**Background**

Warehouses keep goods in free-standing racks and want the racks brought to the pickers. They need a low mobile robot that drives under a rack, lifts it, carries it and sets it down. We expect to sell 120 a year as a middle-priced product.

**Goals**

- Carry 600 kg, with its centre of gravity up to 0.5 m above the robot's top and up to 100 mm off centre lengthwise.
- Travel at 2 m/s empty and 1 m/s laden. Climb 5% slopes, and cross 5 mm floor steps at 0.3 m/s or more.
- Raise the rack's feet at least 30 mm off the floor within 8 s, and hold the load if power or a drive part fails.
- Work eight hours on a charge.
- Turn on the spot within a 1,250 mm circle.

**Constraints**

- The racks have a flat underside 400 mm above the floor and 800 mm clear between their legs. The robot may be 1,100 mm long and 750 mm wide.
- Mass: 200 kg at most.
- The charging docks exist. Their two contacts lie 136 and 160 mm above the floor and give up to 20 A at 54.8 V. The robot backs onto them at 0.3 m/s.
- People walk in the same aisles, so ISO 3691-4 applies. The robot must see a 144 mm high pallet lying in its path, and have a stop button on each side.
- It must be possible to push a robot with a flat battery by hand.
- Use is indoors on concrete, with dust and wet mopping.
- Battery and fuses must be reachable without taking out the lifting gear.

**Design reasoning**

## What the load asks

With a robot of about 180 kg, the laden mass is 780 kg, or 7,650 N. Starting up a 5% slope at 0.5 m/s² takes 780 × (0.49 + 0.5) = 770 N, or 385 N at each of two driven tyres. The lift raises payload and platform, 640 kg or 6.3 kN.

A lowered top at 380 mm passes under the rack with 20 mm to spare. A 60 mm stroke takes it to 440 mm, so the feet rise 40 mm.

x runs lengthwise from the driven axle toward the charging end. The robot travels toward −x, scanners first.

## Three choices that set the layout

| Question | Chosen | Alternative, and why it loses |
|---|---|---|
| Steering | Two driven wheels at mid-length | One steered wheel and a fixed axle 345 mm behind the middle: the far corner sweeps a 1.8 m circle |
| Tyre grip | Wheel and caster on a rocking bogie | Wheel pressed down by a spring alone: holding 480 N of brake at a friction of 0.6 takes 800 N a tyre, 1,600 N of the empty robot's 1,770 N |
| Lift | Two screws and four guide posts | Scissor with 400 mm arms folded to 40 mm: it starts at a slope of 0.1 and needs 63 kN of push |

## Keeping both tyres on the floor

Each 6061 rocker has a 200 mm drive wheel at one end and a caster at the other. It pivots 215 mm behind the wheel's axis. Both ends stand on the floor, so payload loads the tyre without compressing a spring, and the platform's height stays put.

Moments about the pivot, with the caster trailing and the rocker's own weight left out, give tyre × 215 = caster × 165 + spring × 90. With a 470 N spring a tyre carries about 0.4 kN empty and 1.2 kN laden. The spring's own share is 470 × 90 / 215 = 200 N, which counts most when the robot is empty.

The two leading casters share an axle that swings ±1.2° about x. The frame thus stands on three points, and a step under one caster unloads neither tyre. The rockers swing ±2.7°, or ±10 mm at the tyre.

**Tipping.** The springs shorten the 215 mm arm to 204 mm. A load 100 mm toward the charging end puts the common centre of gravity at 77 mm, about 0.70 m above the pivot. The leading casters lift at 9.81 × 127 / 704 = 1.8 m/s². The holding brakes give 960 / 780 = 1.2.

## Drive

The 750 W motor gives 2.39 N m, which a 15:1 hub reducer turns into 33 N m after losses, with an 80 N m peak. The slope start needs 385 N × 0.1 m = 39 N m for a moment. A steady climb needs 19 N m plus rolling drag. At 3,000 rpm the wheel runs at 2.1 m/s. The reducer's own bearings carry the wheel.

## A lift that cannot run down

Two Tr 20 × 4 screws stand 296 mm apart, driven by one belt. Their lead angle is 4° against about 6° of friction, so they hold without belt or brake.

At 38% efficiency, 6.3 kN needs 10.5 N m at the screws. Through 20:1 that is about 0.6 N m at a motor rated 1.27 N m. At 150 rpm the platform rises 10 mm/s.

The screws only push. Four 35 mm posts take the tilting moment: 590 N m from the offset and, about the lower bushes, 550 N m from braking (600 kg × 1.23 m/s² × 0.74 m), or 285 N m each. Over 132 mm between bush centres that is 2.2 kN on the upper bush, or 2 MPa.

The platform is 20 mm aluminium with pockets in its underside, about 25 kg. A solid steel plate of the stiffness of 20 mm solid aluminium would weigh 70 kg and break the mass limit. The rams lift it at mid-length through a steel yoke. Beyond the yoke 419 mm overhang, and an evenly spread load puts 545,000 / 24,800 = 22 MPa in the ribs. A rack 100 mm off centre that bears only on the platform's ends puts 5,900 × 0.605 × 419 / 24,800 = 60 MPa there, against a yield of 240 MPa.

A pressure-sensitive edge round the platform's underside stops it from closing on a hand. The steel that carries it stays 28 mm above the lid.

## Seeing and being stopped

The safety scanner's plane lies 137 mm up, so it meets a 144 mm pallet. The skirt is cut open round it. A bumper bar stands 6 mm ahead of the scanner's case; under the drives' full 1,600 N at mid-span it bends about 1 mm.

Four ultrasonic heads watch the flanks and two sensors the way to the dock; turns on the spot and backing are held to 0.3 m/s. A monitored ramp brakes at 1.5 m/s² empty and 0.6 laden, so stops take 1.3 m and 0.8 m, plus the way run while scanner and controller respond, which the fields must include. The robot goes down slopes at 0.3 m/s, a limit that the computer takes from its map, and forward at that speed the ramp is 0.2 m/s². The safety controller can't tell a slope: it needs an inclination sensor, so that a fault in the computer can't lift this limit.

## Pieces at 120 a year

This volume favours laser-cut and machined parts. Moulds are kept for the tyres and the four corner lights.

| Pieces | Material | Process | What it asks of the shape |
|---|---|---|---|
| Frame | S235, 6 and 10 mm | Laser, welded | Flat plates; pivot holes reamed and lift pads faced after welding |
| Cover shells | DC01, 2 mm | Laser, bent or rolled, welded | Inner bend radius 2 mm |
| Platform | 6061-T6, 20 mm | Routed | Pockets with 12 mm corners |
| Lift plate | 6061-T6, 15 mm | Laser, faced, bored | Seats cut in one set-up |
| Rockers | 6061-T6 | Milled | Cut from both faces, drilled from above |
| Bearing and guide housings, rams | 6061-T6 | Turned | Round, drilled in jigs |
| Guide posts | C45 | Turned, hardened, ground | Plain shank |
| Tyres on rims | TPU on 6061-T6 | Moulded on | Grooves and holes that lock the tread |
| Light seats, lenses | ABS, PC | Injection moulded | Draft |
| Sensor hood, side grip | PA12 | Powder printed | No tooling |

Motors, reducers, lead screws, bearings, casters, battery, drives, computer and sensors are bought.

## Wiring

The 48 V, 24 Ah battery sits at the leading end, the drives at the other. Most power leads run low in the frame, many signal leads over the lift plate through grommets. Wheel-motor leads hang in a bow for the rockers' travel. The charging-end shell's leads meet one blind-mate plug. A 24 V standby battery releases the wheel brakes when the main one is flat.

## Assembly and service

The frame comes first, then swing axle, floor electrics, bogies, and the lift as a finished unit on its plate. Battery, cover shells and platform follow.

In service the shells slide off from the ends with the platform in place. The power board's fuses are then open to hand, and the two battery fuses are reached from the side, between lift plate and lid. The battery slides out level once bumper, scanner beam and strap are off.

## Check against the brief

| Target | Verdict |
|---|---|
| 600 kg | Met by calculation: 0.6 of 1.27 N m at the lift motor, 60 of 240 MPa in the platform, 2,700 of 4,400 N on a caster; load test to follow |
| Load 0.5 m up, 100 mm off centre | Met toward the charging end: 1.8 against 1.2 m/s². Toward the leading end the tyres are lighter, and a stop on the holding brakes alone skids: 0.6 × 730 = 440 N of grip against 480 N. How far it slides, and whether the brakes must be weaker, has to be worked out |
| 2 and 1 m/s | Met by calculation; a run at 2 m/s empty is to follow. That is 7.2 km/h, and a caster rated only to 4 km/h would fall short, so these are also rated for 100 kg at 8 km/h. Empty, a trailing one carries the most: (420 × 215 − 470 × 90) / 165 = 290 N, or 30 kg |
| 5% slope | Met on a dry floor: 385 N a tyre against about 600 N of grip with the load toward the leading end. On a freshly mopped floor, where friction may fall below the 0.4 that this needs, to be tested. At 0.6 m/s², a laden stop on the way down would take 425 N a tyre. With the load toward the leading end, the offset takes 240 N off a tyre's 1,170 N and the stop 175 N, which leaves 0.6 × 755 = 450 N of grip on a dry floor and less on a wet one. The robot therefore descends at 0.3 m/s and brakes at 0.2 m/s². That takes 780 × (0.49 + 0.2) / 2 = 270 N from a tyre that carries 820 N, a friction of 0.33, and the stop of 0.23 m fits the scanner's field: to be tested on a wet floor |
| 5 mm steps at 0.3 m/s | To be tested. Lifting the leading casters takes 15 J of 35 J, or 21 J with the load toward the leading end. From rest against a step the laden robot can't climb; how it backs off for a new run must be settled |
| Feet 30 mm up in 8 s, held | Met for height and time (40 mm, 6 s), and for a failure of power, motor or belt, since the screws lock themselves; whether they also do so under the shaking of travel, without the belt, is to be tested. Missed for a failed lead nut: there is no safety nut, so one screw is left to hold the load, and whether it does is to be tested. Each screw must get a safety nut that catches the ram; room for it has to be worked out, as the raised lead nut leaves only 6 mm of screw above it |
| Eight hours | Missed with reserve: 1,152 Wh at 130 W lasts 8.9 h to empty, but 7.1 h to the 20% at which it goes to charge. The battery must hold 8 × 130 / 0.8 = 1,300 Wh, or 27 Ah, even when aged, so more when new, which adds mass and may need a larger bay. How much more depends on the 130 W, which is to be measured |
| 1,250 mm circle | Met: about 1,120 mm |
| 1,100 × 750 mm, under 400 mm | Met: 995 × 680 × 380 mm |
| 200 kg | Estimates run from 160 to 180 kg; to be weighed |
| Docks | Met: bars at 136 and 160 mm, 20 A through 40 A poles and a 30 A fuse, 0.3 m/s. The battery's maker has yet to confirm that it takes 20 A |
| ISO 3691-4, pallet, stop buttons | Buttons met. The pallet is seen on a level floor, but with 7 mm to spare: at the 1.3 m of a stop, a pitch of 0.2° about the rockers' pivots, 645 mm behind the scanner, lifts the beam over it, so this and the standard are to be tested. Missed at floor steps: one of 5 mm under the leading casters gives 0.5°, which lifts the beam 5 × 1,945 / 525 = 19 mm there, so the scanner's plane and the bumper's top must come lower; how far, and how slowly to pass the ends of slopes, has to be worked out. No scanner covers the flanks or charging end, hence the low speed there. A carried rack's legs stand outside the robot's width: fields that guard them without tripping on them are still to be laid out |
| Pushing by hand | Brakes release; effort to be tested |
| Dust, mopping | To be tested |
| Access | Met for the battery and the power board's fuses; hand room at the two battery fuses is to be tested. A battery change means removing a shell, the bumper and the scanner beam |
| Middle price | Not costed; the parts must be priced before release |

## Before it carries a rack among people

The model that follows doesn't yet have the larger battery, the safety nuts, the inclination sensor, or the lower scanner plane and bumper. All of these changes must be made before the robot's release.

design.py (build123d, millimetres) builds the pieces and their assembly, and ends with product, the parts list, where each made piece names the folder of its shop programs. Its other words: bodies: what moves as one, the first standing still; joins: how the copies of a body hold; joints: a tree, each at 0 in the pose drawn; stops: copies that meet at the end of a range; couples: gears, screws, belts and cables; rolls: how it runs on the floor; springs: their two ends; cables: drawn only; order: each copy with the way it comes from, and how far; show: about six seconds of the product at work; along: threaded on before the wire is fixed; carries: the load of its use; yearly: how many are made in a year; spec: the ratings, loads, sizes and flows of such a product; drives: what moves each axis; tools: tool points with their payload. Part 1 of 4:

FILE: design.py
"""Latent lifting transport AMR for 600 kg: two drive wheels on sprung bogies, two leading casters on a swing axle, and a platform on two self-locking lead screws.

It travels toward -x, scanners first, at 2 m/s empty and 1 m/s laden, up slopes of 5%, and over steps of 5 mm at 0.3 m/s or more. Toward +x it only backs onto its dock, at 0.3 m/s.
Front, rear, right and left in the names of pieces go by the end with the charging bars, +x.
"""

import math

from build123d import *


# Cover
LENGTH, WIDTH, CORNER_R = 950, 680, 80
SKIN = 2  # sheet of the cover, and the inner radius of its bends
SHEET_BREAK = 0.3  # cut edges of sheet and plate that a hand meets are broken so far before coating
SKIRT_Z, DECK_Z, HOUSING_Z = 65, 215, 330
UNDER_DECK, UNDER_LID = DECK_Z - SKIN, HOUSING_Z - SKIN
WALL_TOP, LID_X, SHELL_TOP_X, SHELL_RIM = UNDER_LID - 3, 245, 234, 30  # two shells slide in from the ends, 3 under a lid that stays
SEAM, SHELL_PLAY, HORN_TIP = 2, 3, (15, 6)  # the rear shell stops 2 short of the front one; its horns taper, and pass 3 inside the housing sides
SEAM_STRIP, SEAM_BEND = (20, 24, 140), (76, 15)  # welded flat, lead-in and height; x and angle of its bend
WAIST, NOSE_X, NOSE_Y = 68, 384, 79  # the housing: half its full-width part, its nose and half the nose's width
CORNER = (LENGTH / 2 - CORNER_R, WIDTH / 2 - CORNER_R)
NOTCH, NOTCH_LEG, LENS_LEG, LENS_TAB_LEG, LENS_TAB_H = 18, 90, 60, 75, 5  # corner lights; legs run on from the corner's arc
LENS_SCREWS = [(69.5, 0), (0, 69.5)]
SEAT_STUDS = [(48, -4), (-4, 48)]
SEAT_R, SEAT_EYE, SEAT_EYE_D = CORNER_R - SKIN - 0.4, (69.5, 8), 10
SEAT_FLOOR, SEAT_FLANGE, CHANNEL_DEPTH, LIGHT_BOARD_R, LIGHT_BOARD_LEG, LIGHT_PLUG_R, LENS_WALL = 11, 3, 8, (64, 75), 54, 69.5, 2.5
STOP_Z, CUP_D, CUP_DEPTH, STOP_HOLE = 293, 58, 41, 22.3
STOP_HEAD = 30  # its crown lies 2 under the skin, with a ring 14 wide for the fingertips
POCKET_Y, POCKET_Z, POCKET_W, POCKET_H, POCKET_DEPTH = 193, 134, 102, 60, 38
ISOLATOR_AT, RESET_AT = (-26, 0), (24, 8)  # across and up from the pocket's middle
RELEASE_AT, SERVICE_SLOT_AT = (-136, 121), (-187, 164)
GRIP_X, GRIP_Z, GRIP_W, GRIP_H, GRIP_FLANGE = 299, 144, 145, 75, 4
GRIP_STUDS = [(x, y) for x in (-82, 82) for y in (-25, 25)]
BAR_Z, BAR_PITCH, BAR_L, BAR_W, BAR_T = 148, 24, 90, 15, 10
COLLAR_L, COLLAR_W, COLLAR_H, BAR_SEAT, INSULATOR_T, INSULATOR_STUD = 98, 21, 7, 1, 6, 60
INSULATOR_SIZE, BAR_PLAY, BAR_CHAMFER, BAR_THREAD, STUD_HOLE = (140, 49, 5), 0.2, 1.5, (7, 8.4), 6.5
SLEEVE_D, SLEEVE_COLLAR = 10, (15, 2)  # the terminal is clamped to its bar through copper
HOOD_X, HOOD_W, HOOD_Z, HOOD_TOP, HOOD_FRAME, HOOD_RECESS = 398, 72, 174, 246, 12, 8
WINDOW_W, WINDOW_H, WINDOW_Z, WINDOW_T = 57, 44, 220, 2
HOOD_SCREWS = [(411, -22), (411, 22)]
DOCK_CAMERA_X, CAMERA_SCREW_Y, DECK_CABLE_X, GROMMET_HOLE = 443, 12, 418, 20
SONAR_Z, SONAR_D = 259, 27
SPEAKER_ALONG, SPEAKER_Z, GRILLE_PITCH = 92, 269, 5
ANTENNA_Y, ANTENNA_Z = 50, 305
COVER_SCREW_X, COVER_SCREW_Y, FITTED_HOLE, LOOSE_HOLE = (191, -236), 313, 8.4, 11
SCANNER_X, SCANNER_W, SCANNER_SCREW_Y, SCANNER_SOCKET_D = -436, 60, 20, 12  # the navigation scanner on the deck
SAFE_X, SAFE_Z, SAFE_W, SAFE_BASE, SAFE_H, SAFE_SOCKET = -430, 70, 80, 48, 95, (33, 33)  # the safety scanner on the frame
SAFE_SCREWS = [(x, y) for x in (-15, 15) for y in (-30, 30)]
SCAN_Z, SCAN_GAP = SAFE_Z + 67, (510, 15)  # the beam, at 137, meets a 144 pallet and the 200 lying test piece of ISO 3691-4; the skirt is open to 15 over it
BUMPER_X, BUMPER_Z, BUMPER_BAR, BUMPER_PAD = 476, 80, (500, 80, 15), (460, 78, 20)  # the bar stands 6 ahead of the scanner, and bends 1 under the drives' 1600 N
STRUT, STRUT_Z, BUMPER_LEAD = (20, 8), (81, 109), (198, 60)  # outside and bore of the four struts, and their heights; y and z of the pad's lead
SIDE_SONAR, SIDE_SONAR_D, HOOD_SONAR_Z = (248, 295, 56), 12, 185.5  # four wide-angle heads look out under the skirt, and one from the recess of the hood
SONAR_BRACKET, SONAR_SCREW_Y, SONAR_SCREW_Z = (32, 24, 134), 281, (150, 172)
CONNECTOR_AT, CONNECTOR, CONNECTOR_DEPTHS, CONNECTOR_EARS = (-124, 150), (60, 30), (30, 40), [(-39, 0), (39, 0)]  # mates as the front shell slides home
CLIP_ALONG, CLIP_Z, CLIP_EYE = (40, 190, 340), 232, 8  # carry the stop buttons' leads along the walls

# Platform
PLATFORM_L, PLATFORM_W, PLATFORM_R, PLATFORM_Z, PLATFORM_T, BEVEL = LENGTH, WIDTH, 70, 360, 20, 15
OPENING_X, OPENING_L, OPENING_W, OPENING_R = -401, 46, 154, 6
SCREW_Y, CLUSTER = 148, (84, 52)
SCREWS = [(0, -SCREW_Y), (0, SCREW_Y)]
CLUSTER_HOLES = [(i * CLUSTER[0] / 2, y + j * CLUSTER[1] / 2) for _, y in SCREWS for i in (-1, 1) for j in (-1, 1)]
POSTS = [(-199, -135), (-199, 135), (166, -158), (166, 158)]
CLUSTER_BORE, POST_BORE = (20, 11), (25, 10)  # counterbores: diameter, depth
EDGE_BREAK = 0.5  # on the underside's rim and pockets, the opening and the counterbores
RELIEF, RELIEF_R, RELIEF_DEPTH = (130, 92), 12, 12  # pockets between the ribs of the underside
RELIEFS = [(145 * (k - 2.5), y) for y in (-250, -56, 56, 250) for k in range(6) if k or abs(y) > 100]
APRON_H, APRON_SIDE, APRON_END = 28, (124, 338), (362, 138)
EDGE_W, EDGE_LEAD = 14, (60, -225)  # the band is a soft safety edge, so that steel stays 28 above the lid; its lead goes through the lid
APRON_FLANGE, APRON_THREAD, APRON_SCREWS = 44, 9.5, [(i * x, j * y) for x, y in ((100, 316), (335, 124)) for i in (-1, 1) for j in (-1, 1)]

# Frame
PLATE, PAD = 6, 10
BELLY_Z, RAIL_Y, RAIL_TOP, MID_X, END_X, TUB_Y = 30, 200, 183, 225, 396, 162
FLOOR_Z, LAP_Z, CASTER_H = BELLY_Z + PLATE, 140, 100
CASTER_X, CASTER_Y, CASTER_D, CASTER_W, CASTER_TRAIL, CASTER_HOLES = 345, 252, 75, 46, 35, (80, 80)
CASTER_TOP, CASTER_TOP_T = 100, 5
PAD_SCREWS = [(x, 214) for x in (-200, -60, 60, 200)]
TAB_L, TAB_W, TAB_EDGE = 70, 20, 16
STRAP_X, STRAP_Y, PAD_END, PAD_Y, PAD_EAR = 316, 184, 322, (194, 226), (70, 259)  # the ear of a lift pad: its width, and its outer y
TUB_END, CROSS_Z, LEG_Z = 250, 148, 110  # the rails leave the floor plate behind the pivot shaft, which the middle bulkhead bridges
TUNNEL_X, TUNNEL_Z, ROOF_Y, GABLE = 125, 104, 215, [(130, 112), (40, 150)]  # the swing axle lies in a tunnel, between the rear bulkhead and the axle bulkhead
LOOM_Y, LOOM_Z, LOOM_HOLE = 190, 164, 16  # the leads of the bumper and the side heads are tied along the rails
SILL_Z, HORN_Y, RAIL_STEP_X, RAIL_STEP_Z = 197, (168, 190), 280, 132  # the decks rest on the horns; the rails step up over the bogies' casters
GUARD_LAP, GUARD_TIP = 14, (470, 62)  # shuts the power board's bay from below
GATE_Y, BEAM, BEAM_SCREW_Z, BATTERY_STOPS = (164, 190), (60, 40), (45, 57), [(-100, 50), (100, 50)]  # the battery slides out between two posts, once bumper and beam are off
BEAM_SCREWS, BUMPER_SCREWS = ([(s * sum(GATE_Y) / 2, z) for s in (-1, 1) for z in heights] for heights in (BEAM_SCREW_Z, STRUT_Z))
LEDGE_W = 30  # the ledges carry the battery's strap, and lead the bumper's load from the posts into the rear bulkhead

# Wheels and suspension
WHEEL_D, WHEEL_W, TRACK, TREAD = 200, 50, 560, 8
AXLE_Z = WHEEL_D / 2
ROCKER_Y, ROCKER_T, ROCKER_W, ROCKER_SWING = 208.5, 16, 46, 2.7
# Each rocker is a sprung bogie, with the drive wheel at one end and a trailing caster at the other. A tyre carries 420 N empty and 1170 N at 780 kg;
# at a friction of 0.6 it still grips 590 N under the brake's 480 N. With 600 kg 0.5 m over the platform and 100 toward +x, the leading casters stay down
# to 1.8 m/s2 (2.9 with the load centred), against 1.2 from the brakes and 1.0 from the laden ramp of 0.5 m/s2 up a 5% slope.
PIVOT_X, PIVOT_DROP = 215, 35
PIVOT_Z, PIVOT_D, PIVOT_L, PIVOT_BUSH_D, BOSS_D = AXLE_Z - PIVOT_DROP, 30, 514, 34, 56
KEEPER_SCREWS, KEEPER_DEPTH, KEEPER_SLOT = [(-18, 25), (18, 25)], 4, (RAIL_Y - PLATE - 0.4, RAIL_Y + 0.2)
PIVOT_THREAD = (8, 19)
REDUCER_PILOT, REDUCER_FLANGE, REDUCER_PCD, HUB_D, HUB_PCD, RIM_WEB, RIM_BORE = 104, 136, 120, 120, 136, 16, 164
FOOT_T, ARM_T, ARM_R, ARM_END, HUMP_X, HUMP_R = 12, 26, 10, 378, 298, 12  # the arm that lies on the caster's foot, and the hump that meets a buffer
ARM_UNDER = CASTER_H + FOOT_T - AXLE_Z
SPRING_X, SPRING_Y, SPRING_Z, SPIGOT_THREAD = 125, 240, 120, (12, 19)  # a spring stands on each rocker, round the head of a screw
SPRING_D, SPRING_WIRE, SPRING_COILS, SPRING_FREE = 28, 4, 8, 93  # 23.6 N/mm: 470 N as fitted, 570 N with the rocker on its buffer
SPRING_L, SPRING_CAP, CAP_SCREWS = RAIL_TOP + PAD - SPRING_Z, (68, 28), [(-24, 0), (24, 0)]  # the cap's screws are long enough to draw the spring down
SPRING_SEAT, SPRING_HOLE = (SPRING_X - 18, SPRING_Z - AXLE_Z), SPRING_D + 2
ARM_LOWER, ARM_NOSE = [(255, -50), (282, ARM_UNDER), (ARM_END, ARM_UNDER)], (SPRING_SEAT[0], -12)
ARM_UPPER = [(ARM_END, ARM_UNDER + ARM_T), (262, ARM_UNDER + ARM_T), (240, SPRING_SEAT[1])]
FOOT_SCREWS, ROCKER_BUFFER = [(x, y) for x in (335, 365) for y in (220, 243)], (40, 15, 6)
BUFFER_Z = RAIL_TOP - ROCKER_BUFFER[2] - AXLE_Z
HUMP_TOP = BUFFER_Z - (BUFFER_Z - REDUCER_FLANGE / 2) * (HUMP_X - PIVOT_X) / PIVOT_X  # hump and head meet their buffers at the same angle
# The leading casters share one axle, which swings about x, so the frame stands on three points and a step under one caster unloads neither tyre.
SWING_X, SWING_Z, AXLE_SWING = -(MID_X + TUNNEL_X) / 2, 62, 1.2  # one caster may stand 10 higher than the other
AXLE_TUBE, AXLE_ARM_T, AXLE_BOSS, VENT = (60, 3, 6), 12, (45, 94), (4, 120)  # the tube's side, wall and corner; the vent's diameter and y
AXLE_TUBE_L = 2 * CASTER_Y - AXLE_ARM_T
AXLE_ARM_BACK, AXLE_ARM_TOE = [(-275, 150), (-300, 150), (-385, 122)], -289  # an arm is cranked over its caster's swing
AXLE_PIN, AXLE_PIN_SLOT = (TUNNEL_X - MID_X - 2 * PLATE - 2, 12), (-0.2, PLATE + 0.4)  # from the axle bulkhead's inner face
RIM_GROOVES, RIM_GROOVE, RIM_KEYS, RIM_KEY = (-10, -40), (6, 2), 12, (8, 3)  # the tread fills two grooves and twelve holes, so it can't walk or creep
WHEEL_FACE = TRACK / 2 + WHEEL_W / 2 - ROCKER_Y  # outboard of the rocker's inner face
COUPLING_SCREW_Z = 22  # from a motor's flange to the set screw on its shaft
M6_SINK = 6.5  # counterbore for a cap screw

# Lift
STROKE, LEAD, LIFT_RATIO, WHEEL_RATIO = 60, 4, 20, 15  # Tr 20 x 4 in bronze: 4 degrees of lead under 6 of friction, so the load stays up without belt or brake
LIFT_L, LIFT_W, LIFT_T = 490, 446, 15
LIFT_Z = RAIL_TOP + PAD
LIFT_TOP = LIFT_Z + LIFT_T
BEARING_D, BEARING_W, BEARING_Z, BEARING_PILOT, BEARING_PCD, FLANGE_T = 35, 11, 200, 46, 66, 10
SHOULDER_Z, NUT_Z, NUT_PCD, NUT_ANGLES = BEARING_Z + 2 * BEARING_W, 248, 47, (0, 45, 135, 180, 225, 315)  # the nut's flange has the holes of DIN 69051
SPACER_D, SPACER_BORE, SPACER_L, SHAFT_NUT = 21, 15.2, BEARING_Z - LIFT_Z, (24, 8)  # a spacer brings the shaft nut out under the lift plate, where a socket fits it
RAM_D, RAM_BORE, YOKE_T, YOKE_ANGLES = 60, 36, 12, (45, 135, 225, 315)
YOKE_Z = PLATFORM_Z - YOKE_T
POST_D, POST_L, POST_BUSH_D, POST_BUSH_L, POST_WASHER_T, POST_BUFFER_T = 35, 238, 39, 30, 8, 3
POST_Z = PLATFORM_Z - POST_L
GUIDE_D, GUIDE_PILOT, GUIDE_FLANGE, GUIDE_PCD, GUIDE_H = 50, 48, 84, 68, 139
GUIDE_PILOT_L = LIFT_TOP - (POST_Z + POST_BUFFER_T + STROKE)  # the pilot is the upper stop; it stands out under the lift plate, where a sensor has room beside the raised washer
POST_HEAD, POST_RELIEF, POST_NECK, TOMMY_HOLE = (49.5, 10), (30, 0.5), (34, 3), (5, 8)  # a post seats on a ring: at 45 kN it stays shut to 380 N m
LID_GROOVES, LID_GROOVE = (UNDER_LID - 2.15, HOUSING_Z + 0.15), (47, 2.15)  # for circlips DIN 471 50 x 2, under and over the lid
POST_THREAD, RAM_THREADS = (12, 28), (13, 17)  # M12 by its depth; depths of the M6 threads for the nut and the yoke
RUNNING, POST_PLAY = 0.05, 0.1  # come off the diameter of a shaft that runs in bushes; a post may lean 0.65 mrad, and pads and lift plate are faced to 0.15
SCREW_TOP, SCREW_COLLAR = 133, (21, 8)  # a lead screw stands on a plain collar; the 7202 B asks for an abutment of 19.2
TEETH, BELT_PITCH, BELT_TEETH, PULLEY_Z = 40, 5, 180, 184
PULLEY_R = TEETH * BELT_PITCH / (2 * math.pi)
GEARMOTOR_X = math.sqrt(((BELT_TEETH - TEETH) * BELT_PITCH / 2 - SCREW_Y) ** 2 - SCREW_Y**2)
PULLEYS = [(GEARMOTOR_X, 0), SCREWS[1], SCREWS[0]]
GEARMOTOR_AXIS, GEARMOTOR_INPUT, GEARMOTOR_PCD, GEARMOTOR_PILOT = 65, 70, 52, 40
SLIDE_SCREWS = [(x, y) for x in (-26, 26) for y in (-48, 48)]
TENSION_X, TENSION_SIZE, TENSION_SCREW_Y = 86, (16, 48, 16), 16
SENSOR_X, SENSOR_TAIL, SENSOR_SCREWS, OVERRUN = -166, 8, [(18, -12), (18, 12)], 1
SENSOR_Z = (POST_Z - POST_WASHER_T + OVERRUN, POST_Z + STROKE - OVERRUN)  # the washer's leading edge reaches a sensor's axis just before the buffers touch
POST_WASHER_D, SENSOR_GAP, SENSOR_L = 46, 1, 30  # the sensors see a post's washer at each end of the stroke; two nuts set their gap

# Electrics
BATTERY, BATTERY_Z, BATTERY_SOCKET_X, PAD_GAP = (144, 316, 150), FLOOR_Z + SKIN, 56, 4
HEAT_PLATE_X, HEAT_PLATE, HEAT_SCREWS = 319, (146, 312), [(x, y) for x in (-65, 65) for y in (-148, 148)]
UNIT_X, UNIT, UNIT_EARS, EAR_T = 328, (116, 36, 100), [(40, 25), (-40, -25)], 5
DRIVE_Y, CONVERTER_Y, SAFETY_Y = (-60, 0, 60), 120, -120
UNIT_Z = FLOOR_Z + PLATE
CONTACTORS, CONTACTOR_EARS = [(90, 168), (90, -168)], [(-37, 0), (37, 0)]
RESISTORS, RESISTOR, RESISTOR_EARS = [(160, 80), (160, -80)], (40, 115, 20), [(0, -64), (0, 64)]
UNDER_SHAFT = (FLOOR_Z + PIVOT_Z - PIVOT_D / 2) / 2  # leads that pass between the floor plate and the pivot shaft
STANDBY_AT, STANDBY, STANDBY_EARS, STANDBY_SOCKETS, STANDBY_SOCKET_Z = (82, 172), (50, 66, 55), [(-32, 0), (32, 0)], (-14, 0, 14), 48
FUSE_X, POWER_LANE, FUSE_EARS = -105, 110, [(22, -22), (22, 22)]
FUSES = [(FUSE_X, POWER_LANE), (FUSE_X, -POWER_LANE)]  # main and charge
PRECHARGE_TAP, SWITCH_PLUG, CONVERTER_PLUG, CHARGE_RETURN, DOCK_PLUG = (21, 33), (26, 2), (41, -2), (41, 24), (7, 33)  # on the power board
POWER_BOARD_Z, POWER_BOARD, POWER_HOLES = 145, (100, 140), [(x, y) for x in (-45, 45) for y in (-65, 12, 65)]
POWER_STUDS, POWER_OUTLETS = [(-38, 45), (-38, -31)], (-48, -24, 48)  # plus and minus in; right, lift and left drive
CONTROL_SOCKETS = {"24V": (42, 16), "drives": (42, -2), "speaker": (42, -20), "computer": (-42, 0), "dock": (10, 37), "upper": (10, -37), "lower": (26, -37),
                   "front right": (-10, -37), "front left": (-10, 37), "rear left": (-26, 37), "rear right": (-26, -37)}
CONTROL_X, CONTROL_BOARD, CONTROL_HOLES = -160, (100, 90), [(x, y) for x in (-45, 45) for y in (-40, 40)]
COMPUTER_EARS, TRAY_SCREWS, TRAY_H, TRAY_T = [(-67, -42), (67, 42)], [(x, y) for x in (-40, 40) for y in (-69, 69)], 54, 3
STANDOFF, BOARD_T = 8, 1.6
UNIT_INLETS, UNIT_OUTLETS, CONVERTER_H = (20, 42, 64, 86), range(-48, 49, 16), 80  # sockets: heights on the ends, places along the top
BATTERY_SOCKETS, TERMINAL_Z, CONTACTOR_POLE, COMPUTER_PORTS, PORT_Z = (92, -64, -92, -15), 26, 15, range(-30, 31, 15), 22  # the battery's: plus, minus, charge, data
LANE_X, LANE_Y, LOW_LANE, HIGH_LANE, LANE_SCREWS = (-36, 222), 80, 238, 300, [(-16, -12), (-16, 12)]  # guides that carry the harness over the lift plate
FLOOR_CAMERA_Z, CAMERA_FEET = 136, [(-53, 0), (53, 0)]

PITCH = {3: 0.5, 4: 0.7, 5: 0.8, 6: 1, 8: 1.25, 10: 1.5, 12: 1.75}
CLEAR = {3: 3.4, 4: 4.5, 5: 5.5, 6: 6.6, 8: 9, 10: 11, 12: 13.5}
LOW, HIGH = (Align.CENTER, Align.CENTER, Align.MIN), (Align.CENTER, Align.CENTER, Align.MAX)


def polar(pcd, angles):
    return [(pcd / 2 * math.cos(math.radians(a)), pcd / 2 * math.sin(math.radians(a))) for a in angles]


def around(centre, points):
    return [(centre[0] + x, centre[1] + y) for x, y in points]


def mirrored(points):
    """The points, then their mirror images across the y axis in reverse order."""
    return [*points, *[(-x, y) for x, y in reversed(points) if x]]


def four_ways(points):
    """The outline of which the points, listed from the x axis toward the y axis, are one quarter."""
    half = mirrored(points)
    return half + [(-x, -y) for x, y in half]


FOUR, EIGHT = (45, 135, 225, 315), [22.5 + 45 * k for k in range(8)]


def holes(d, points, z=0, depth=None):
    with Locations(*[(x, y, z) for x, y in points]):
        Hole(d / 2, depth)


def tapped_holes(d, points, z, depth):
    """Blind threads in the face at z, with the tap drill three pitches deeper."""
    holes(d, points, z, depth)
    holes(d - PITCH[d], points, z, depth + 3 * PITCH[d])


def turned(*profile):
    """Revolves a half section of (radius, z) about z."""
    with BuildSketch(Plane.XZ) as section:
        Polygon(*profile, align=None)
    revolve(section.sketch, axis=Axis.Z)


def block(x0, x1, y0, y1, z0, z1, mode=Mode.ADD):
    with Locations(((x0 + x1) / 2, (y0 + y1) / 2, (z0 + z1) / 2)):
        Box(abs(x1 - x0), abs(y1 - y0), abs(z1 - z0), mode=mode)


def disc(d, z0, z1, mode=Mode.ADD):
    with Locations((0, 0, (z0 + z1) / 2)):
        Cylinder(d / 2, abs(z1 - z0), mode=mode)


def bent(middle_line, t):
    """Section of a sheet bent along its middle line, with an inner radius of one thickness."""
    with BuildSketch() as section:
        with BuildLine():
            FilletPolyline(*middle_line, radius=1.5 * t)
        trace(line_width=t)
    return section.sketch


def pan(corners, depth):
    """A sheet on z = 0 whose edges are folded up; corners is the outline over the flanges, counter-clockwise."""
    points = [Vector(p) for p in corners]
    ways = [(b - a).normalized() for a, b in zip(points, points[1:] + points[:1])]
    turns = [math.tan(math.radians(ways[k - 1].get_angle(ways[k]) / 2)) for k in range(len(ways))]
    floor = [p + (way * turn + Vector(-way.Y, way.X)) * 2 * SKIN for p, way, turn in zip(points, ways, turns)]
    with BuildSketch() as bottom:
        Polygon(*[(p.X, p.Y) for p in floor], align=None)
    extrude(bottom.sketch, SKIN)
    for k, way in enumerate(ways):
        after = (k + 1) % len(ways)
        edge = Plane(floor[after], x_dir=(way.Y, -way.X, 0), z_dir=-way)
        length, wings = (floor[after] - floor[k]).length, [SKIN * turns[i] - 0.2 for i in (after, k)]
        extrude(edge * bent([(-SKIN, SKIN / 2), (1.5 * SKIN, SKIN / 2), (1.5 * SKIN, depth)], SKIN), length, dir=-way)
        with BuildSketch(edge.offset(-wings[0])) as flange:  # above the bend the flange runs on, and closes the corner
            with Locations((1.5 * SKIN, depth / 2 + SKIN)):
                Rectangle(SKIN, depth - 2 * SKIN)
        extrude(flange.sketch, length + sum(wings), dir=-way)


def corner_band(inner, outer, leg, z=0):
    """A band that follows the corner's quarter circle about the origin, with a straight leg at each end."""
    with BuildSketch(Plane.XY.offset(z)) as band:
        with Locations((-200, -200)):
            RectangleRounded(400 + 2 * outer, 400 + 2 * outer, outer)
            RectangleRounded(400 + 2 * inner, 400 + 2 * inner, inner, mode=Mode.SUBTRACT)
        with Locations((-leg, -leg)):
            Rectangle(300, 300, align=Align.MIN, mode=Mode.INTERSECT)
    return band.sketch


def drafted_band(inner, outer, leg, z0, z1, draft=1, radius=0):
    """A corner band that has these sizes at z0, and narrows toward z1, where its edges may be rounded."""
    by = abs(z1 - z0) * math.tan(math.radians(draft))
    with BuildPart() as band:
        loft([corner_band(inner, outer, leg, z0).face(), corner_band(inner + by, outer - by, leg - by, z1).face()], ruled=True)
        if radius:
            fillet(band.edges().group_by(Axis.Z)[-1 if z1 > z0 else 0], radius)
    return band.part


def flat_ring(outside, bore, t):
    with BuildPart() as ring:
        Cylinder(outside / 2, t, align=LOW)
        Hole(bore / 2)
    return ring.part


# ---------------------------------------------------------------- frame

FLOOR_M5 = [*around((HEAT_PLATE_X, 0), HEAT_SCREWS), *[p for c in CONTACTORS for p in around(c, CONTACTOR_EARS)], *[p for c in RESISTORS for p in around(c, RESISTOR_EARS)], *CAMERA_FEET]
BULKHEAD_M3, BULKHEAD_M5 = [(y, POWER_BOARD_Z - x) for x, y in POWER_HOLES], around(CONNECTOR_AT, CONNECTOR_EARS)
WING_M5, LOOM_HOLES = [(s * SONAR_SCREW_Y, z) for s in (-1, 1) for z in SONAR_SCREW_Z], [(-LOOM_Y, LOOM_Z), (LOOM_Y, LOOM_Z)]
WING = [(RAIL_Y - 0.2, LAP_Z), (COVER_SCREW_Y + 7, LAP_Z), (COVER_SCREW_Y + 7, UNDER_DECK - PAD), (COVER_SCREW_Y - 30, UNDER_DECK - PAD), (COVER_SCREW_Y - 50, RAIL_TOP)]


def make_floor_plate(broken=True):
    with BuildPart() as floor:
        with BuildSketch():
            with Locations((-TUNNEL_X, 0)):
                Rectangle(TUNNEL_X + END_X + PLATE, 2 * TUB_Y, align=(Align.MIN, Align.CENTER))
                Rectangle(TUNNEL_X + TUB_END, 2 * (RAIL_Y + PLATE), align=(Align.MIN, Align.CENTER))
            Circle(30, mode=Mode.SUBTRACT)  # the floor camera looks through here
        extrude(amount=PLATE)
        if broken:
            chamfer(floor.edges().filter_by(Plane.XY), SHEET_BREAK)
        holes(5, FLOOR_M5)
        if broken:
            chamfer(floor.edges().filter_by(GeomType.CIRCLE).group_by(SortBy.RADIUS)[0].group_by(Axis.Z)[0], SHEET_BREAK)
    return floor.part


def make_battery_floor(broken=True):
    with BuildPart() as floor:
        with BuildSketch():
            with Locations((-END_X - PLATE, 0)):
                Rectangle(END_X + PLATE - MID_X, 2 * TUB_Y, align=(Align.MIN, Align.CENTER))
                Rectangle(PLATE + 2, 2 * GATE_Y[1], align=(Align.MIN, Align.CENTER))  # ears under the gate posts
        extrude(amount=PLATE)
        if broken:
            chamfer(floor.edges().group_by(Axis.Z)[0], SHEET_BREAK)
    return floor.part


def make_battery_tray():
    """Open toward the gate."""
    back, side = BATTERY[0] / 2 + SKIN, BATTERY[1] / 2 + 1 + SKIN
    with BuildPart() as tray:
        pan([(back, -side), (back, side), (-BATTERY[0], side), (-BATTERY[0], -side)], 20)
        block(-LENGTH, STRAP_X - END_X - PLATE, -WIDTH, WIDTH, 0, 20, Mode.SUBTRACT)
    return tray.part


def make_side_rail():
    with BuildPart() as rail:
        with BuildSketch():
            Polygon((TUB_END, FLOOR_Z), *mirrored([(RAIL_STEP_X, RAIL_STEP_Z), (END_X, RAIL_STEP_Z), (END_X, RAIL_TOP)]),
                    (-MID_X - PLATE, TUNNEL_Z), (-TUNNEL_X, TUNNEL_Z), (-TUNNEL_X, FLOOR_Z), align=None)
            with Locations((0, AXLE_Z)):
                RectangleRounded(112, 110, 8, mode=Mode.SUBTRACT)  # the wheel motor swings in this window
            with Locations(*[(s * (MID_X + PLATE / 2), LAP_Z) for s in (-1, 1)]):
                Rectangle(PLATE + 0.4, 100, align=(Align.CENTER, Align.MIN), mode=Mode.SUBTRACT)  # cross lap
        extrude(amount=PLATE)
        holes(PIVOT_D, [(PIVOT_X, PIVOT_Z)])
        holes(6, around((PIVOT_X, PIVOT_Z), KEEPER_SCREWS))
        holes(LOOM_HOLE, [(-SIDE_SONAR[0], LOOM_Z), (SIDE_SONAR[0], LOOM_Z)])
    return rail.part


def make_middle_bulkhead():
    """Bridges the pivot shaft and the cables; its wings pass over the rockers."""
    with BuildPart() as bulkhead:
        with BuildSketch():
            Polygon(*mirrored([(RAIL_Y - 60, CROSS_Z), (RAIL_Y - 30, LEG_Z), (RAIL_Y - 0.2, LEG_Z), *WING]), align=None)
        extrude(amount=PLATE)
        holes(5, WING_M5)
        holes(LOOM_HOLE, LOOM_HOLES)
    return bulkhead.part


def make_rear_bulkhead():
    """Takes the swing axle's pin on its loaded side; its wings pass over the axle's arms."""
    with BuildPart() as bulkhead:
        with BuildSketch():
            Polygon(*mirrored([(TUB_Y, FLOOR_Z), (RAIL_Y - 0.2, CASTER_H - 2 * PAD), *WING]), align=None)
            with Locations((-100, 135), (100, 135)):
                RectangleRounded(100, 46, 15, mode=Mode.SUBTRACT)
        extrude(amount=PLATE)
        holes(PIVOT_D, [(0, SWING_Z)])
        holes(5, WING_M5)
        holes(LOOM_HOLE, LOOM_HOLES)
    return bulkhead.part


def make_axle_bulkhead():
    with BuildPart() as bulkhead:
        with BuildSketch():
            Polygon(*mirrored([(RAIL_Y, FLOOR_Z), (RAIL_Y, GABLE[0][1]), *GABLE]), align=None)
        extrude(amount=PLATE)
        holes(PIVOT_D, [(0, SWING_Z)])
        holes(6, around((0, SWING_Z), KEEPER_SCREWS))
    return bulkhead.part


def make_tunnel_roof():
    with BuildPart() as roof:
        Box(MID_X - TUNNEL_X, 2 * ROOF_Y, SKIN, align=HIGH)
    return roof.part


def make_end_bulkhead():
    """Carries the power board and the shell's socket on its outer face."""
    with BuildPart() as bulkhead:
        with BuildSketch():
            Polygon(*mirrored([(TUB_Y, FLOOR_Z), (TUB_Y, CASTER_H), (HORN_Y[1], RAIL_STEP_Z), (RAIL_Y + PLATE, RAIL_STEP_Z), (RAIL_Y + PLATE, RAIL_TOP),
                               (HORN_Y[1], RAIL_TOP), (HORN_Y[1], UNDER_DECK), (HORN_Y[0], UNDER_DECK), (HORN_Y[0], SILL_Z)]), align=None)
            with Locations((0, 66)):
                RectangleRounded(160, 36, 10, mode=Mode.SUBTRACT)  # cable ways
            with Locations((-122, 86), (122, 86)):
                RectangleRounded(64, 76, 10, mode=Mode.SUBTRACT)
        extrude(amount=PLATE)
        holes(3, BULKHEAD_M3)
        holes(5, BULKHEAD_M5)
    return bulkhead.part


def make_splash_guard(broken=True):
    edge, lap_z = END_X + PLATE, BELLY_Z - SKIN / 2
    with BuildPart() as guard:
        extrude(Plane.XZ * bent([(edge - GUARD_LAP, lap_z), (edge + SKIN, lap_z), GUARD_TIP], SKIN), TUB_Y, both=True)
        if broken:
            cut_faces = [guard.faces().sort_by(axis)[k] for axis in (Axis.X, Axis.Y) for k in (0, -1)]
            chamfer([e for face in cut_faces for e in face.edges() if abs(e.length - SKIN) > 0.01], SHEET_BREAK)
    return guard.part


def make_gate_post():
    with BuildPart() as post:
        with BuildSketch():
            Polygon((GATE_Y[0], FLOOR_Z), (GATE_Y[1], FLOOR_Z), (GATE_Y[1], RAIL_STEP_Z - 16), (RAIL_Y + PLATE, RAIL_STEP_Z), (RAIL_Y + PLATE, RAIL_TOP),
                    (HORN_Y[1], RAIL_TOP), (HORN_Y[1], UNDER_DECK), (GATE_Y[0], UNDER_DECK), align=None)
        extrude(amount=PLATE)
        holes(6, BEAM_SCREWS[2:] + BUMPER_SCREWS[2:])
        holes(LOOM_HOLE, LOOM_HOLES[1:])
    return post.part


def make_battery_ledge():
    with BuildPart() as ledge:
        block(-END_X, -MID_X - PLATE, GATE_Y[0], GATE_Y[0] + LEDGE_W, -PAD / 2, PAD / 2)
        holes(5, [(-STRAP_X, STRAP_Y)])
    return ledge.part


BAR_HOLES, BAR_LEAD_HOLE = around((0, -BUMPER_Z), BUMPER_SCREWS), (-BUMPER_LEAD[0], BUMPER_LEAD[1] - BUMPER_Z)


def make_bumper_bar():
    with BuildPart() as bar:
        Box(*BUMPER_BAR, align=LOW)
        holes(CLEAR[6], BAR_HOLES + [BAR_LEAD_HOLE])
        holes(11, BAR_HOLES, BUMPER_BAR[2], M6_SINK)
    return bar.part


STRUT_L = BUMPER_X - END_X - PLATE


def make_bumper_strut():
    return flat_ring(*STRUT, STRUT_L)


BRACKET_Z = SIDE_SONAR[2] - 11 + SONAR_BRACKET[2] / 2


def make_sonar_bracket():
    """An angle with the same holes at both ends, so that it fits all four wings; its heel lies on the z axis."""
    web, flange, height = SONAR_BRACKET
    with BuildPart() as bracket:
        extrude(bent([(SKIN / 2, -flange), (SKIN / 2, -SKIN / 2), (web, -SKIN / 2)], SKIN), height / 2, both=True)
        with Locations(*[Location((SIDE_SONAR[0] - MID_X - PLATE, 0, s * (SIDE_SONAR[2] - BRACKET_Z)), (90, 0, 0)) for s in (-1, 1)]):
            Hole(SIDE_SONAR_D / 2 + 0.2)
        with Locations(*[Location((0, SONAR_SCREW_Y - SIDE_SONAR[1], s * (z - BRACKET_Z)), (0, 90, 0)) for s in (-1, 1) for z in SONAR_SCREW_Z]):
            Hole(CLEAR[5] / 2)
    return bracket.part


def make_scanner_beam():
    """An angle that shuts the battery in and carries the safety scanner. Its heel lies on the y axis, and its shelf runs along +x."""
    with BuildPart() as beam:
        block(0, BEAM[0], -GATE_Y[1], GATE_Y[1], -PLATE, 0)
        block(0, PLATE, -GATE_Y[1], GATE_Y[1], -BEAM[1], 0)
        chamfer(beam.edges().filter_by(Plane.XZ), SHEET_BREAK)
        holes(CLEAR[5], around((-SAFE_X - END_X - PLATE, 0), SAFE_SCREWS))
        for d, points in ((CLEAR[6], BEAM_SCREWS), (6, BATTERY_STOPS)):
            with Locations(*[Location((0, y, z - SAFE_Z), (0, 90, 0)) for y, z in points]):
                Hole(d / 2)
    return beam.part


def make_left_lift_pad():
    """Runs on over the rocker's hump, and carries both of its buffers; the rocker's spring stands in the hole of its ear."""
    with BuildPart() as pad:
        with BuildSketch() as outline:
            with Locations((4 - MID_X, PAD_Y[0])):
                Rectangle(PAD_END + MID_X - 4, PAD_Y[1] - PAD_Y[0], align=Align.MIN)
            with Locations((SPRING_X, PAD_Y[0])):
                Rectangle(PAD_EAR[0], PAD_EAR[1] - PAD_Y[0], align=(Align.CENTER, Align.MIN))
            fillet(outline.vertices().group_by(Axis.Y)[-1], 8)
        extrude(amount=PAD)
        holes(8, PAD_SCREWS)
        holes(SPRING_HOLE, [(SPRING_X, SPRING_Y)])
        holes(6, around((SPRING_X, SPRING_Y), CAP_SCREWS))
    return pad.part


def make_right_lift_pad():
    with BuildPart() as pad:
        add(make_left_lift_pad())
        mirror(about=Plane.XZ, mode=Mode.REPLACE)
    return pad.part


def make_cover_tab():
    with BuildPart() as tab:
        with BuildSketch():
            with Locations((TAB_L / 2 - TAB_EDGE, 0)):
                RectangleRounded(TAB_L, TAB_W, 3)
        extrude(amount=PAD)
        Hole(4)
    return tab.part


# ---------------------------------------------------------------- suspension and wheels

def kept_shaft(start, end, slot):
    """A ground shaft with a thread in each end, and a slot for its keeper."""
    with BuildPart() as shaft:
        disc(PIVOT_D - RUNNING, start, end)
        chamfer(shaft.edges().filter_by(GeomType.CIRCLE), 1)
        for z in (start, end):
            tapped_holes(PIVOT_THREAD[0], [(0, 0)], z, PIVOT_THREAD[1])
        block(-20, 20, PIVOT_D / 2 - KEEPER_DEPTH, 20, *slot, Mode.SUBTRACT)
    return shaft.part


def make_pivot_shaft():
    return kept_shaft(-PIVOT_L / 2, PIVOT_L / 2, KEEPER_SLOT)


def make_axle_pin():
    """Its threads take a puller."""
    return kept_shaft(*AXLE_PIN, AXLE_PIN_SLOT)


def make_axle_tube():
    side, wall, corner = AXLE_TUBE
    with BuildPart() as tube:
        with BuildSketch(Plane.XZ):
            RectangleRounded(side, side, corner)
            offset(amount=-wall, mode=Mode.SUBTRACT)
        extrude(amount=AXLE_TUBE_L / 2, both=True)
        with Locations(Rot(0, 90, 0)):
            Hole(AXLE_BOSS[0] / 2 + 0.2)
        holes(VENT[0], [(0, VENT[1])], -side / 2, 2 * wall)
    return tube.part


def make_axle_boss():
    with BuildPart() as boss:
        Cylinder(AXLE_BOSS[0] / 2, AXLE_BOSS[1])
        Hole(PIVOT_BUSH_D / 2)
        chamfer(boss.edges().filter_by(GeomType.CIRCLE).filter_by(lambda e: e.radius < PIVOT_BUSH_D / 2 + 1), 0.5)
    return boss.part


def make_axle_arm():
    """Caps the tube's end, and lies on a caster plate."""
    half, sole = AXLE_TUBE[0] / 2 + 4, CASTER_H + PAD
    cap = around((SWING_X, SWING_Z), [(-half, -half), (half, -half), (half, half), (-AXLE_TUBE[0] / 2, half)])
    with BuildPart() as arm:
        with BuildSketch() as outline:
            Polygon(*cap, *AXLE_ARM_BACK, (AXLE_ARM_BACK[-1][0], sole), (AXLE_ARM_TOE, sole), align=None)
            fillet(near(outline.vertices(), [cap[-1], *AXLE_ARM_BACK[:2]]), 2 * ARM_R)
        extrude(amount=AXLE_ARM_T)
    return arm.part


def caster_seat(t):
    with BuildPart() as seat:
        with BuildSketch():
            RectangleRounded(CASTER_TOP, CASTER_TOP, 8)
        extrude(amount=t / 2, both=True)
        with GridLocations(*CASTER_HOLES, 2, 2):
            Hole(4)
    return seat.part


def make_caster_plate():
    return caster_seat(PAD)


def make_rocker_spring():
    return flat_ring(SPRING_D, SPRING_D - 2 * SPRING_WIRE, SPRING_L)


def make_spring_cap():
    with BuildPart() as cap:
        with BuildSketch():
            RectangleRounded(*SPRING_CAP, 5)
        extrude(amount=PLATE)
        holes(CLEAR[6], CAP_SCREWS)
    return cap.part


def make_keeper_plate():
    with BuildPart() as keeper:
        with BuildSketch():
            with Locations((0, PIVOT_D / 2 - KEEPER_DEPTH + 0.2)):
                RectangleRounded(56, 26, 3, align=(Align.CENTER, Align.MIN))
        extrude(amount=PLATE)
        holes(CLEAR[6], KEEPER_SCREWS)
    return keeper.part


def make_pivot_washer():
    return flat_ring(44, CLEAR[8], 5)


PIVOT = (PIVOT_X, -PIVOT_DROP)


def tangent(centre, d, point, side):
    """Where the line from the point touches the circle; side 1 is counter-clockwise from the way to the point."""
    way = math.atan2(point[1] - centre[1], point[0] - centre[0]) + side * math.acos(d / 2 / math.dist(point, centre))
    return around(centre, polar(d, [math.degrees(way)]))[0]


def near(vertices, points):
    return [v for v in vertices if any(math.dist((v.X, v.Y), p) < 0.01 for p in points)]


def arm_outline():
    """The thick part of a rocker, from the spring's seat past the pivot and up over the caster."""
    with BuildSketch() as outline:
        with Locations(PIVOT):
            Circle(BOSS_D / 2)
        Polygon(tangent(PIVOT, BOSS_D, ARM_NOSE, 1), tangent(PIVOT, BOSS_D, ARM_LOWER[0], -1), *ARM_LOWER, *ARM_UPPER, SPRING_SEAT, ARM_NOSE, align=None)
        fillet(near(outline.vertices(), [*ARM_LOWER[:2], *ARM_UPPER[1:], ARM_NOSE]), ARM_R)
    return outline.sketch


def rocker_outline():
    """The arm, with the web that holds the reducer and the hump."""
    head, top = REDUCER_FLANGE / 2, ARM_UNDER + ARM_T
    heel = (SPRING_SEAT[0] - ARM_R, SPRING_SEAT[1])  # where the web leaves the arm's back
    crook = (HUMP_X + HUMP_R, top)
    hump = (HUMP_X, HUMP_TOP - HUMP_R)
    with BuildSketch() as outline:
        Circle(head)
        with Locations(PIVOT):
            Circle(BOSS_D / 2)
        with Locations(hump):
            Circle(HUMP_R)
        under = (PIVOT_X, -PIVOT_DROP - BOSS_D / 2)
        Polygon(tangent((0, 0), 2 * head, under, -1), under, tangent(PIVOT, BOSS_D, ARM_LOWER[0], -1), *ARM_LOWER, ARM_UPPER[0], crook, (crook[0], hump[1]),
                tangent(hump, 2 * HUMP_R, ARM_UPPER[1], -1), *ARM_UPPER[1:], heel, tangent((0, 0), 2 * head, heel, 1), align=None)
        fillet(near(outline.vertices(), [*ARM_LOWER[:2], *ARM_UPPER[1:], crook, heel]), ARM_R)
    return outline.sketch


def make_right_rocker():
    """z runs outboard along the wheel's axis."""
    with BuildPart() as rocker:
        extrude(rocker_outline(), ROCKER_T)
        chamfer(rocker.edges().filter_by(Plane.XY), SHEET_BREAK)
        extrude(Plane.XY.offset(ROCKER_W) * arm_outline(), ROCKER_T / 2 - ROCKER_W)
        chamfer(rocker.edges().group_by(Axis.Z)[-1], SHEET_BREAK)
        Hole(REDUCER_PILOT / 2)
        holes(CLEAR[6], polar(REDUCER_PCD, EIGHT))
        holes(11, polar(REDUCER_PCD, EIGHT), 0, M6_SINK)
        holes(PIVOT_BUSH_D, [PIVOT])
        with Locations(*[Location((x, 0, y - ROCKER_Y), (90, 0, 0)) for x, y in FOOT_SCREWS]):
            Hole(CLEAR[8] / 2)
        with Locations(Location((SPRING_X, SPRING_SEAT[1], SPRING_Y - ROCKER_Y), (-90, 0, 0))):
            tapped_holes(SPIGOT_THREAD[0], [(0, 0)], 0, SPIGOT_THREAD[1])
        mouths = rocker.edges().filter_by(GeomType.CIRCLE).filter_by(lambda e: abs(2 * e.radius - PIVOT_BUSH_D) < 0.01 or abs(2 * e.radius - REDUCER_PILOT) < 0.01)
        chamfer(mouths, 0.5)
    return rocker.part


def make_left_rocker():
    with BuildPart() as rocker:
        add(make_right_rocker())
        mirror(about=Plane.XZ, mode=Mode.REPLACE)
    return rocker.part


RIM_R = WHEEL_D / 2 - TREAD


def tread_seat():
    """The solid cylinder under the tread, with its grooves and key holes."""
    (width, depth), (d, deep) = RIM_GROOVE, RIM_KEY
    with BuildPart() as seat:
        disc(2 * RIM_R, 0, -WHEEL_W)
        with Locations(*[(0, 0, z - width / 2) for z in RIM_GROOVES]):
            add(flat_ring(WHEEL_D, 2 * (RIM_R - depth), width), mode=Mode.SUBTRACT)
        with PolarLocations(RIM_R, RIM_KEYS), Locations(Location((0, 0, -WHEEL_W / 2), (0, 90, 0))):
            Hole(d / 2, deep)
            with Locations((0, 0, -deep)):
                Cone(0, d / 2, 0.3 * d, align=HIGH, mode=Mode.SUBTRACT)  # the drill's point
    return seat.part


def make_wheel_rim():
    bore, hub = RIM_BORE / 2, HUB_D / 2
    with BuildPart() as rim:
        turned((hub + 1, 0), (WHEEL_D / 2, 0), (WHEEL_D / 2, -WHEEL_W), (bore + 1, -WHEEL_W), (bore, 1 - WHEEL_W), (bore, -RIM_WEB), (hub + 1, -RIM_WEB), (hub, 1 - RIM_WEB), (hub, -1))
        add(tread_seat(), mode=Mode.INTERSECT)
        holes(CLEAR[6], polar(HUB_PCD, EIGHT))
        holes(11, polar(HUB_PCD, EIGHT), 0, M6_SINK)
    return rim.part


def make_tyre():
    with BuildPart() as tyre:
        disc(WHEEL_D, 0, -WHEEL_W)
        fillet(tyre.edges().filter_by(GeomType.CIRCLE), 5)
        add(tread_seat(), mode=Mode.SUBTRACT)
    return tyre.part


FOOT_HOLES = [(x - CASTER_X, y - CASTER_Y) for x, y in FOOT_SCREWS]


def make_caster_foot():
    with BuildPart() as foot:
        add(caster_seat(FOOT_T))
        holes(8, FOOT_HOLES)
    return foot.part


def make_rocker_buffer():
    with BuildPart() as buffer:
        Box(*ROCKER_BUFFER, align=LOW)
    return buffer.part


# ---------------------------------------------------------------- lift

LIFT_WINDOWS = [((GEARMOTOR_X, 0), (78, 70)), ((0, 0), (110, 110)), ((-100, -172), (70, 40)), *[((CONTACTORS[0][0] + CONTACTOR_POLE, s * POWER_LANE), (40, 26)) for s in (-1, 1)]]
LIFT_M6 = [p for c in SCREWS for p in around(c, polar(BEARING_PCD, FOUR))] + [p for c in POSTS for p in around(c, polar(GUIDE_PCD, FOUR))]
LANE_GUIDES = [(x, s * LANE_Y) for x in LANE_X for s in (-1, 1)]
LIFT_M5 = [(TENSION_X, -TENSION_SCREW_Y), (TENSION_X, TENSION_SCREW_Y), *around((SENSOR_X, POSTS[0][1]), SENSOR_SCREWS), *around((CONTROL_X, 0), COMPUTER_EARS + TRAY_SCREWS),
           *[p for c in LANE_GUIDES for p in around(c, LANE_SCREWS)]]
FUSE_SCREWS, STANDBY_SCREWS = [p for c in FUSES for p in around(c, FUSE_EARS)], around(STANDBY_AT, STANDBY_EARS)
EAR_SCREWS = FUSE_SCREWS + STANDBY_SCREWS
LIFT_BOLTS = [(x, s * y) for s in (-1, 1) for x, y in PAD_SCREWS]
LIFT_R, SLOT = 8, (18, 7)


def make_lift_plate():
    with BuildPart() as plate:
        with BuildSketch():
            RectangleRounded(LIFT_L, LIFT_W, LIFT_R)
            for centre, size in LIFT_WINDOWS:
                with Locations(centre):
                    RectangleRounded(*size, LIFT_R, mode=Mode.SUBTRACT)
            with Locations(*around((GEARMOTOR_X, 0), SLIDE_SCREWS)):
                SlotOverall(*SLOT, mode=Mode.SUBTRACT)  # the gearmotor slides to tighten the belt
        extrude(amount=LIFT_T)
        holes(BEARING_PILOT, SCREWS)
        holes(GUIDE_PILOT, POSTS)
        holes(CLEAR[8], LIFT_BOLTS)
        holes(6, LIFT_M6)
        holes(5, LIFT_M5 + EAR_SCREWS)
    return plate.part


def piloted_flange(pilot, length, flange):
    """Half section from a pilot's chamfer to the top of its flange; the pilot has 0.04 of play."""
    r = pilot / 2 - 0.02
    return [(r - 1, -length), (r, 1 - length), (r, 0), (flange / 2, 0), (flange / 2, FLANGE_T)]


SEAT_Z, HUB_TOP = BEARING_Z - LIFT_TOP, SHOULDER_Z - LIFT_TOP + 5
BEARING_OUTSIDE = [*piloted_flange(BEARING_PILOT, 5 - SEAT_Z, 80), (25, FLANGE_T), (25, HUB_TOP)]

BEARING_INSIDE = [(BEARING_D / 2 + 0.5, HUB_TOP), (BEARING_D / 2, HUB_TOP - 0.5), (BEARING_D / 2, SEAT_Z), (15, SEAT_Z), (15, SEAT_Z - 5)]
BEARING_GROOVE = (37, SHOULDER_Z - LIFT_TOP, 1.6)  # for a circlip DIN 472 35 x 1.5: diameter, z, width
GUIDE_OUTSIDE = [*piloted_flange(GUIDE_PILOT, GUIDE_PILOT_L, GUIDE_FLANGE), (GUIDE_D / 2, FLANGE_T), (GUIDE_D / 2, GUIDE_H - 1), (GUIDE_D / 2 - 1, GUIDE_H)]


def make_bearing_housing():
    d, z, width = BEARING_GROOVE
    with BuildPart() as housing:
        turned(*BEARING_OUTSIDE, *BEARING_INSIDE)
        disc(d, z, z + width, Mode.SUBTRACT)
        holes(CLEAR[6], polar(BEARING_PCD, FOUR))
    return housing.part


def make_guide_housing():
    seat, bore = POST_BUSH_D / 2, POST_D / 2 + 0.5
    with BuildPart() as housing:
        turned(*GUIDE_OUTSIDE, (seat + 0.5, GUIDE_H), (seat, GUIDE_H - 0.5), (seat, GUIDE_H - POST_BUSH_L), (bore, GUIDE_H - POST_BUSH_L),
               (bore, POST_BUSH_L - GUIDE_PILOT_L), (seat, POST_BUSH_L - GUIDE_PILOT_L), (seat, 0.5 - GUIDE_PILOT_L), (seat + 0.5, -GUIDE_PILOT_L))
        for z in LID_GROOVES:
            with Locations((0, 0, z - LIFT_TOP)):
                add(flat_ring(GUIDE_D + 2, *LID_GROOVE), mode=Mode.SUBTRACT)
        holes(CLEAR[6], polar(GUIDE_PCD, FOUR))
    return housing.part


HEAD_Z, SHANK_R = POST_L - POST_HEAD[1], (POST_D - POST_PLAY) / 2


def make_guide_post():
    head, r = POST_HEAD[0] / 2, POST_NECK[1] / 2
    middle = POST_NECK[0] / 2 + r
    with BuildPart() as post:
        turned((0, 0), (SHANK_R - 1, 0), (SHANK_R, 1), (SHANK_R, HEAD_Z - r), (middle, HEAD_Z - r), (middle, HEAD_Z), (head, HEAD_Z), (head, POST_L - 0.5), (head - 0.5, POST_L), (0, POST_L))
        with Locations((0, 0, HEAD_Z - r)):
            Torus(middle, r, mode=Mode.SUBTRACT)  # round neck under the head
        holes(POST_RELIEF[0], [(0, 0)], POST_L, POST_RELIEF[1])
        for z in (0, POST_L):
            tapped_holes(POST_THREAD[0], [(0, 0)], z, POST_THREAD[1])
        with Locations(Location((head, 0, HEAD_Z + POST_HEAD[1] / 2), (0, 90, 0))):
            Hole(TOMMY_HOLE[0] / 2, TOMMY_HOLE[1])  # a pin spanner holds the post here while its screws are tightened
            with Locations((0, 0, -TOMMY_HOLE[1])):
                Cone(0, TOMMY_HOLE[0] / 2, 0.3 * TOMMY_HOLE[0], align=HIGH, mode=Mode.SUBTRACT)  # the drill's point
    return post.part


def make_nut_spacer():
    return flat_ring(SPACER_D, SPACER_BORE, SPACER_L)


def make_post_washer():
    return flat_ring(POST_WASHER_D, CLEAR[12], POST_WASHER_T)


def make_post_buffer():
    return flat_ring(POST_WASHER_D - 1, POST_D + 2, POST_BUFFER_T)


def make_lift_ram():
    with BuildPart() as ram:
        Cylinder(RAM_D / 2, YOKE_Z - NUT_Z, align=LOW)
        Hole(RAM_BORE / 2)
        chamfer(ram.edges().filter_by(GeomType.CIRCLE), 0.5)
        tapped_holes(6, polar(NUT_PCD, NUT_ANGLES), 0, RAM_THREADS[0])
        tapped_holes(6, polar(NUT_PCD, YOKE_ANGLES), YOKE_Z - NUT_Z, RAM_THREADS[1])
    return ram.part


def make_ram_wiper():
    return flat_ring(RAM_D + 24, RAM_D - 0.4, 3)  # its lip is stretched over the ram


YOKE_SCREWS = [p for c in SCREWS for p in around(c, polar(NUT_PCD, YOKE_ANGLES))]


def make_yoke():
    with BuildPart() as yoke:
        with BuildSketch() as outline:
            Polygon(*four_ways([(30, 70), (56, 106), (56, SCREW_Y + 42)]), align=None)
            fillet(outline.vertices(), 10)
        extrude(amount=YOKE_T)
        holes(26, SCREWS)
        holes(10, CLUSTER_HOLES)
        holes(CLEAR[6], YOKE_SCREWS)
        holes(11, YOKE_SCREWS, YOKE_T, M6_SINK)
    return yoke.part


def make_motor_slide():
    with BuildPart() as slide:
        with BuildSketch():
            RectangleRounded(76, 118, 6)
        extrude(amount=PLATE)
        Hole(GEARMOTOR_PILOT / 2 + 0.2)
        holes(CLEAR[5], polar(GEARMOTOR_PCD, FOUR))
        holes(6, SLIDE_SCREWS)
    return slide.part


def make_tension_block():
    with BuildPart() as tension:
        Box(*TENSION_SIZE, align=LOW)
        holes(CLEAR[5], [(0, -TENSION_SCREW_Y), (0, TENSION_SCREW_Y)])
        with Locations(Location((0, 0, TENSION_SIZE[2] / 2), (0, 90, 0))):
            Hole(3)
    return tension.part


def make_sensor_bracket():
    with BuildPart() as bracket:
        extrude(Plane.XZ * bent([(28, -1), (1, -1), (1, SENSOR_Z[0] - LIFT_Z - SENSOR_TAIL)], SKIN), 20, both=True)
        holes(CLEAR[5], SENSOR_SCREWS)
        with Locations(*[Location((0, 0, z - LIFT_Z), (0, 90, 0)) for z in SENSOR_Z]):
            Hole(4.2, 5)
    return bracket.part


APRON_OUTLINE = four_ways([APRON_END, APRON_SIDE])


def apron_band(width):
    with BuildSketch() as inside:
        Polygon(*APRON_OUTLINE, align=None)
        offset(amount=-width)
        fillet(inside.vertices(), 20)
    with BuildSketch() as band:
        Polygon(*APRON_OUTLINE, align=None)
        fillet(band.vertices(), 6)
        add(inside.sketch, mode=Mode.SUBTRACT)
    return band.sketch


def make_apron():
    """The flat frame that carries the safety edge across the platform's pockets."""
    with BuildPart() as apron:
        extrude(apron_band(APRON_FLANGE), SKIN)
        holes(CLEAR[5] + 1, APRON_SCREWS)
    return apron.part


def make_platform():
    with BuildPart() as platform:
        with BuildSketch():
            RectangleRounded(PLATFORM_L, PLATFORM_W, PLATFORM_R)
        extrude(amount=PLATFORM_T)
        chamfer(platform.edges().group_by(Axis.Z)[-1], BEVEL)
        with BuildSketch():
            with Locations(*RELIEFS):
                RectangleRounded(*RELIEF, RELIEF_R)
        extrude(amount=RELIEF_DEPTH, mode=Mode.SUBTRACT)
        with BuildSketch():
            with Locations((OPENING_X, 0)):
                RectangleRounded(OPENING_L, OPENING_W, OPENING_R)
        extrude(amount=PLATFORM_T, mode=Mode.SUBTRACT)
        chamfer(platform.edges().group_by(Axis.Z)[0], EDGE_BREAK)
        for points, screw, (d, depth) in ((CLUSTER_HOLES, 10, CLUSTER_BORE), (POSTS, 12, POST_BORE)):
            holes(CLEAR[screw], points)
            holes(d, points, PLATFORM_T, depth)
        chamfer(platform.faces().sort_by(Axis.Z)[-1].inner_wires().edges(), EDGE_BREAK)
        tapped_holes(5, APRON_SCREWS, 0, APRON_THREAD)
    return platform.part


# ---------------------------------------------------------------- cover

ROOM = [(NOSE_X - SKIN, NOSE_Y), (WAIST, WIDTH / 2 - SKIN)]  # a quarter of the housing's inside
SLANT = (Vector(ROOM[1]) - Vector(ROOM[0])).normalized()
SLANT_OUT = Vector(SLANT.Y, -SLANT.X)
END_WALL = Plane.YZ.offset(LENGTH / 2 - SKIN)  # inner faces, z outward
SIDE_WALL = Plane.XZ.offset(WIDTH / 2 - SKIN)
SPEAKER_WALL = Plane((ROOM[0][0] + SLANT.X * SPEAKER_ALONG, -ROOM[0][1] - SLANT.Y * SPEAKER_ALONG, SPEAKER_Z), x_dir=(-SLANT.X, SLANT.Y, 0), z_dir=(SLANT_OUT.X, -SLANT_OUT.Y, 0))
BARS = [(0, -BAR_PITCH / 2), (0, BAR_PITCH / 2)]


def skirt_half(start=WAIST):
    with BuildSketch(Plane.XY.offset(SKIRT_Z)) as plan:
        RectangleRounded(LENGTH, WIDTH, CORNER_R)
        offset(amount=-SKIN, mode=Mode.SUBTRACT)
        with Locations((start, 0)):
            Rectangle(LENGTH, 2 * WIDTH, align=(Align.MIN, Align.CENTER), mode=Mode.INTERSECT)
    extrude(plan.sketch, UNDER_DECK - SKIRT_Z)
    for s in (-1, 1):  # notches for the corner lights
        block(CORNER[0] - NOTCH_LEG, LENGTH, s * (CORNER[1] - NOTCH_LEG), s * WIDTH, DECK_Z - NOTCH, DECK_Z, Mode.SUBTRACT)
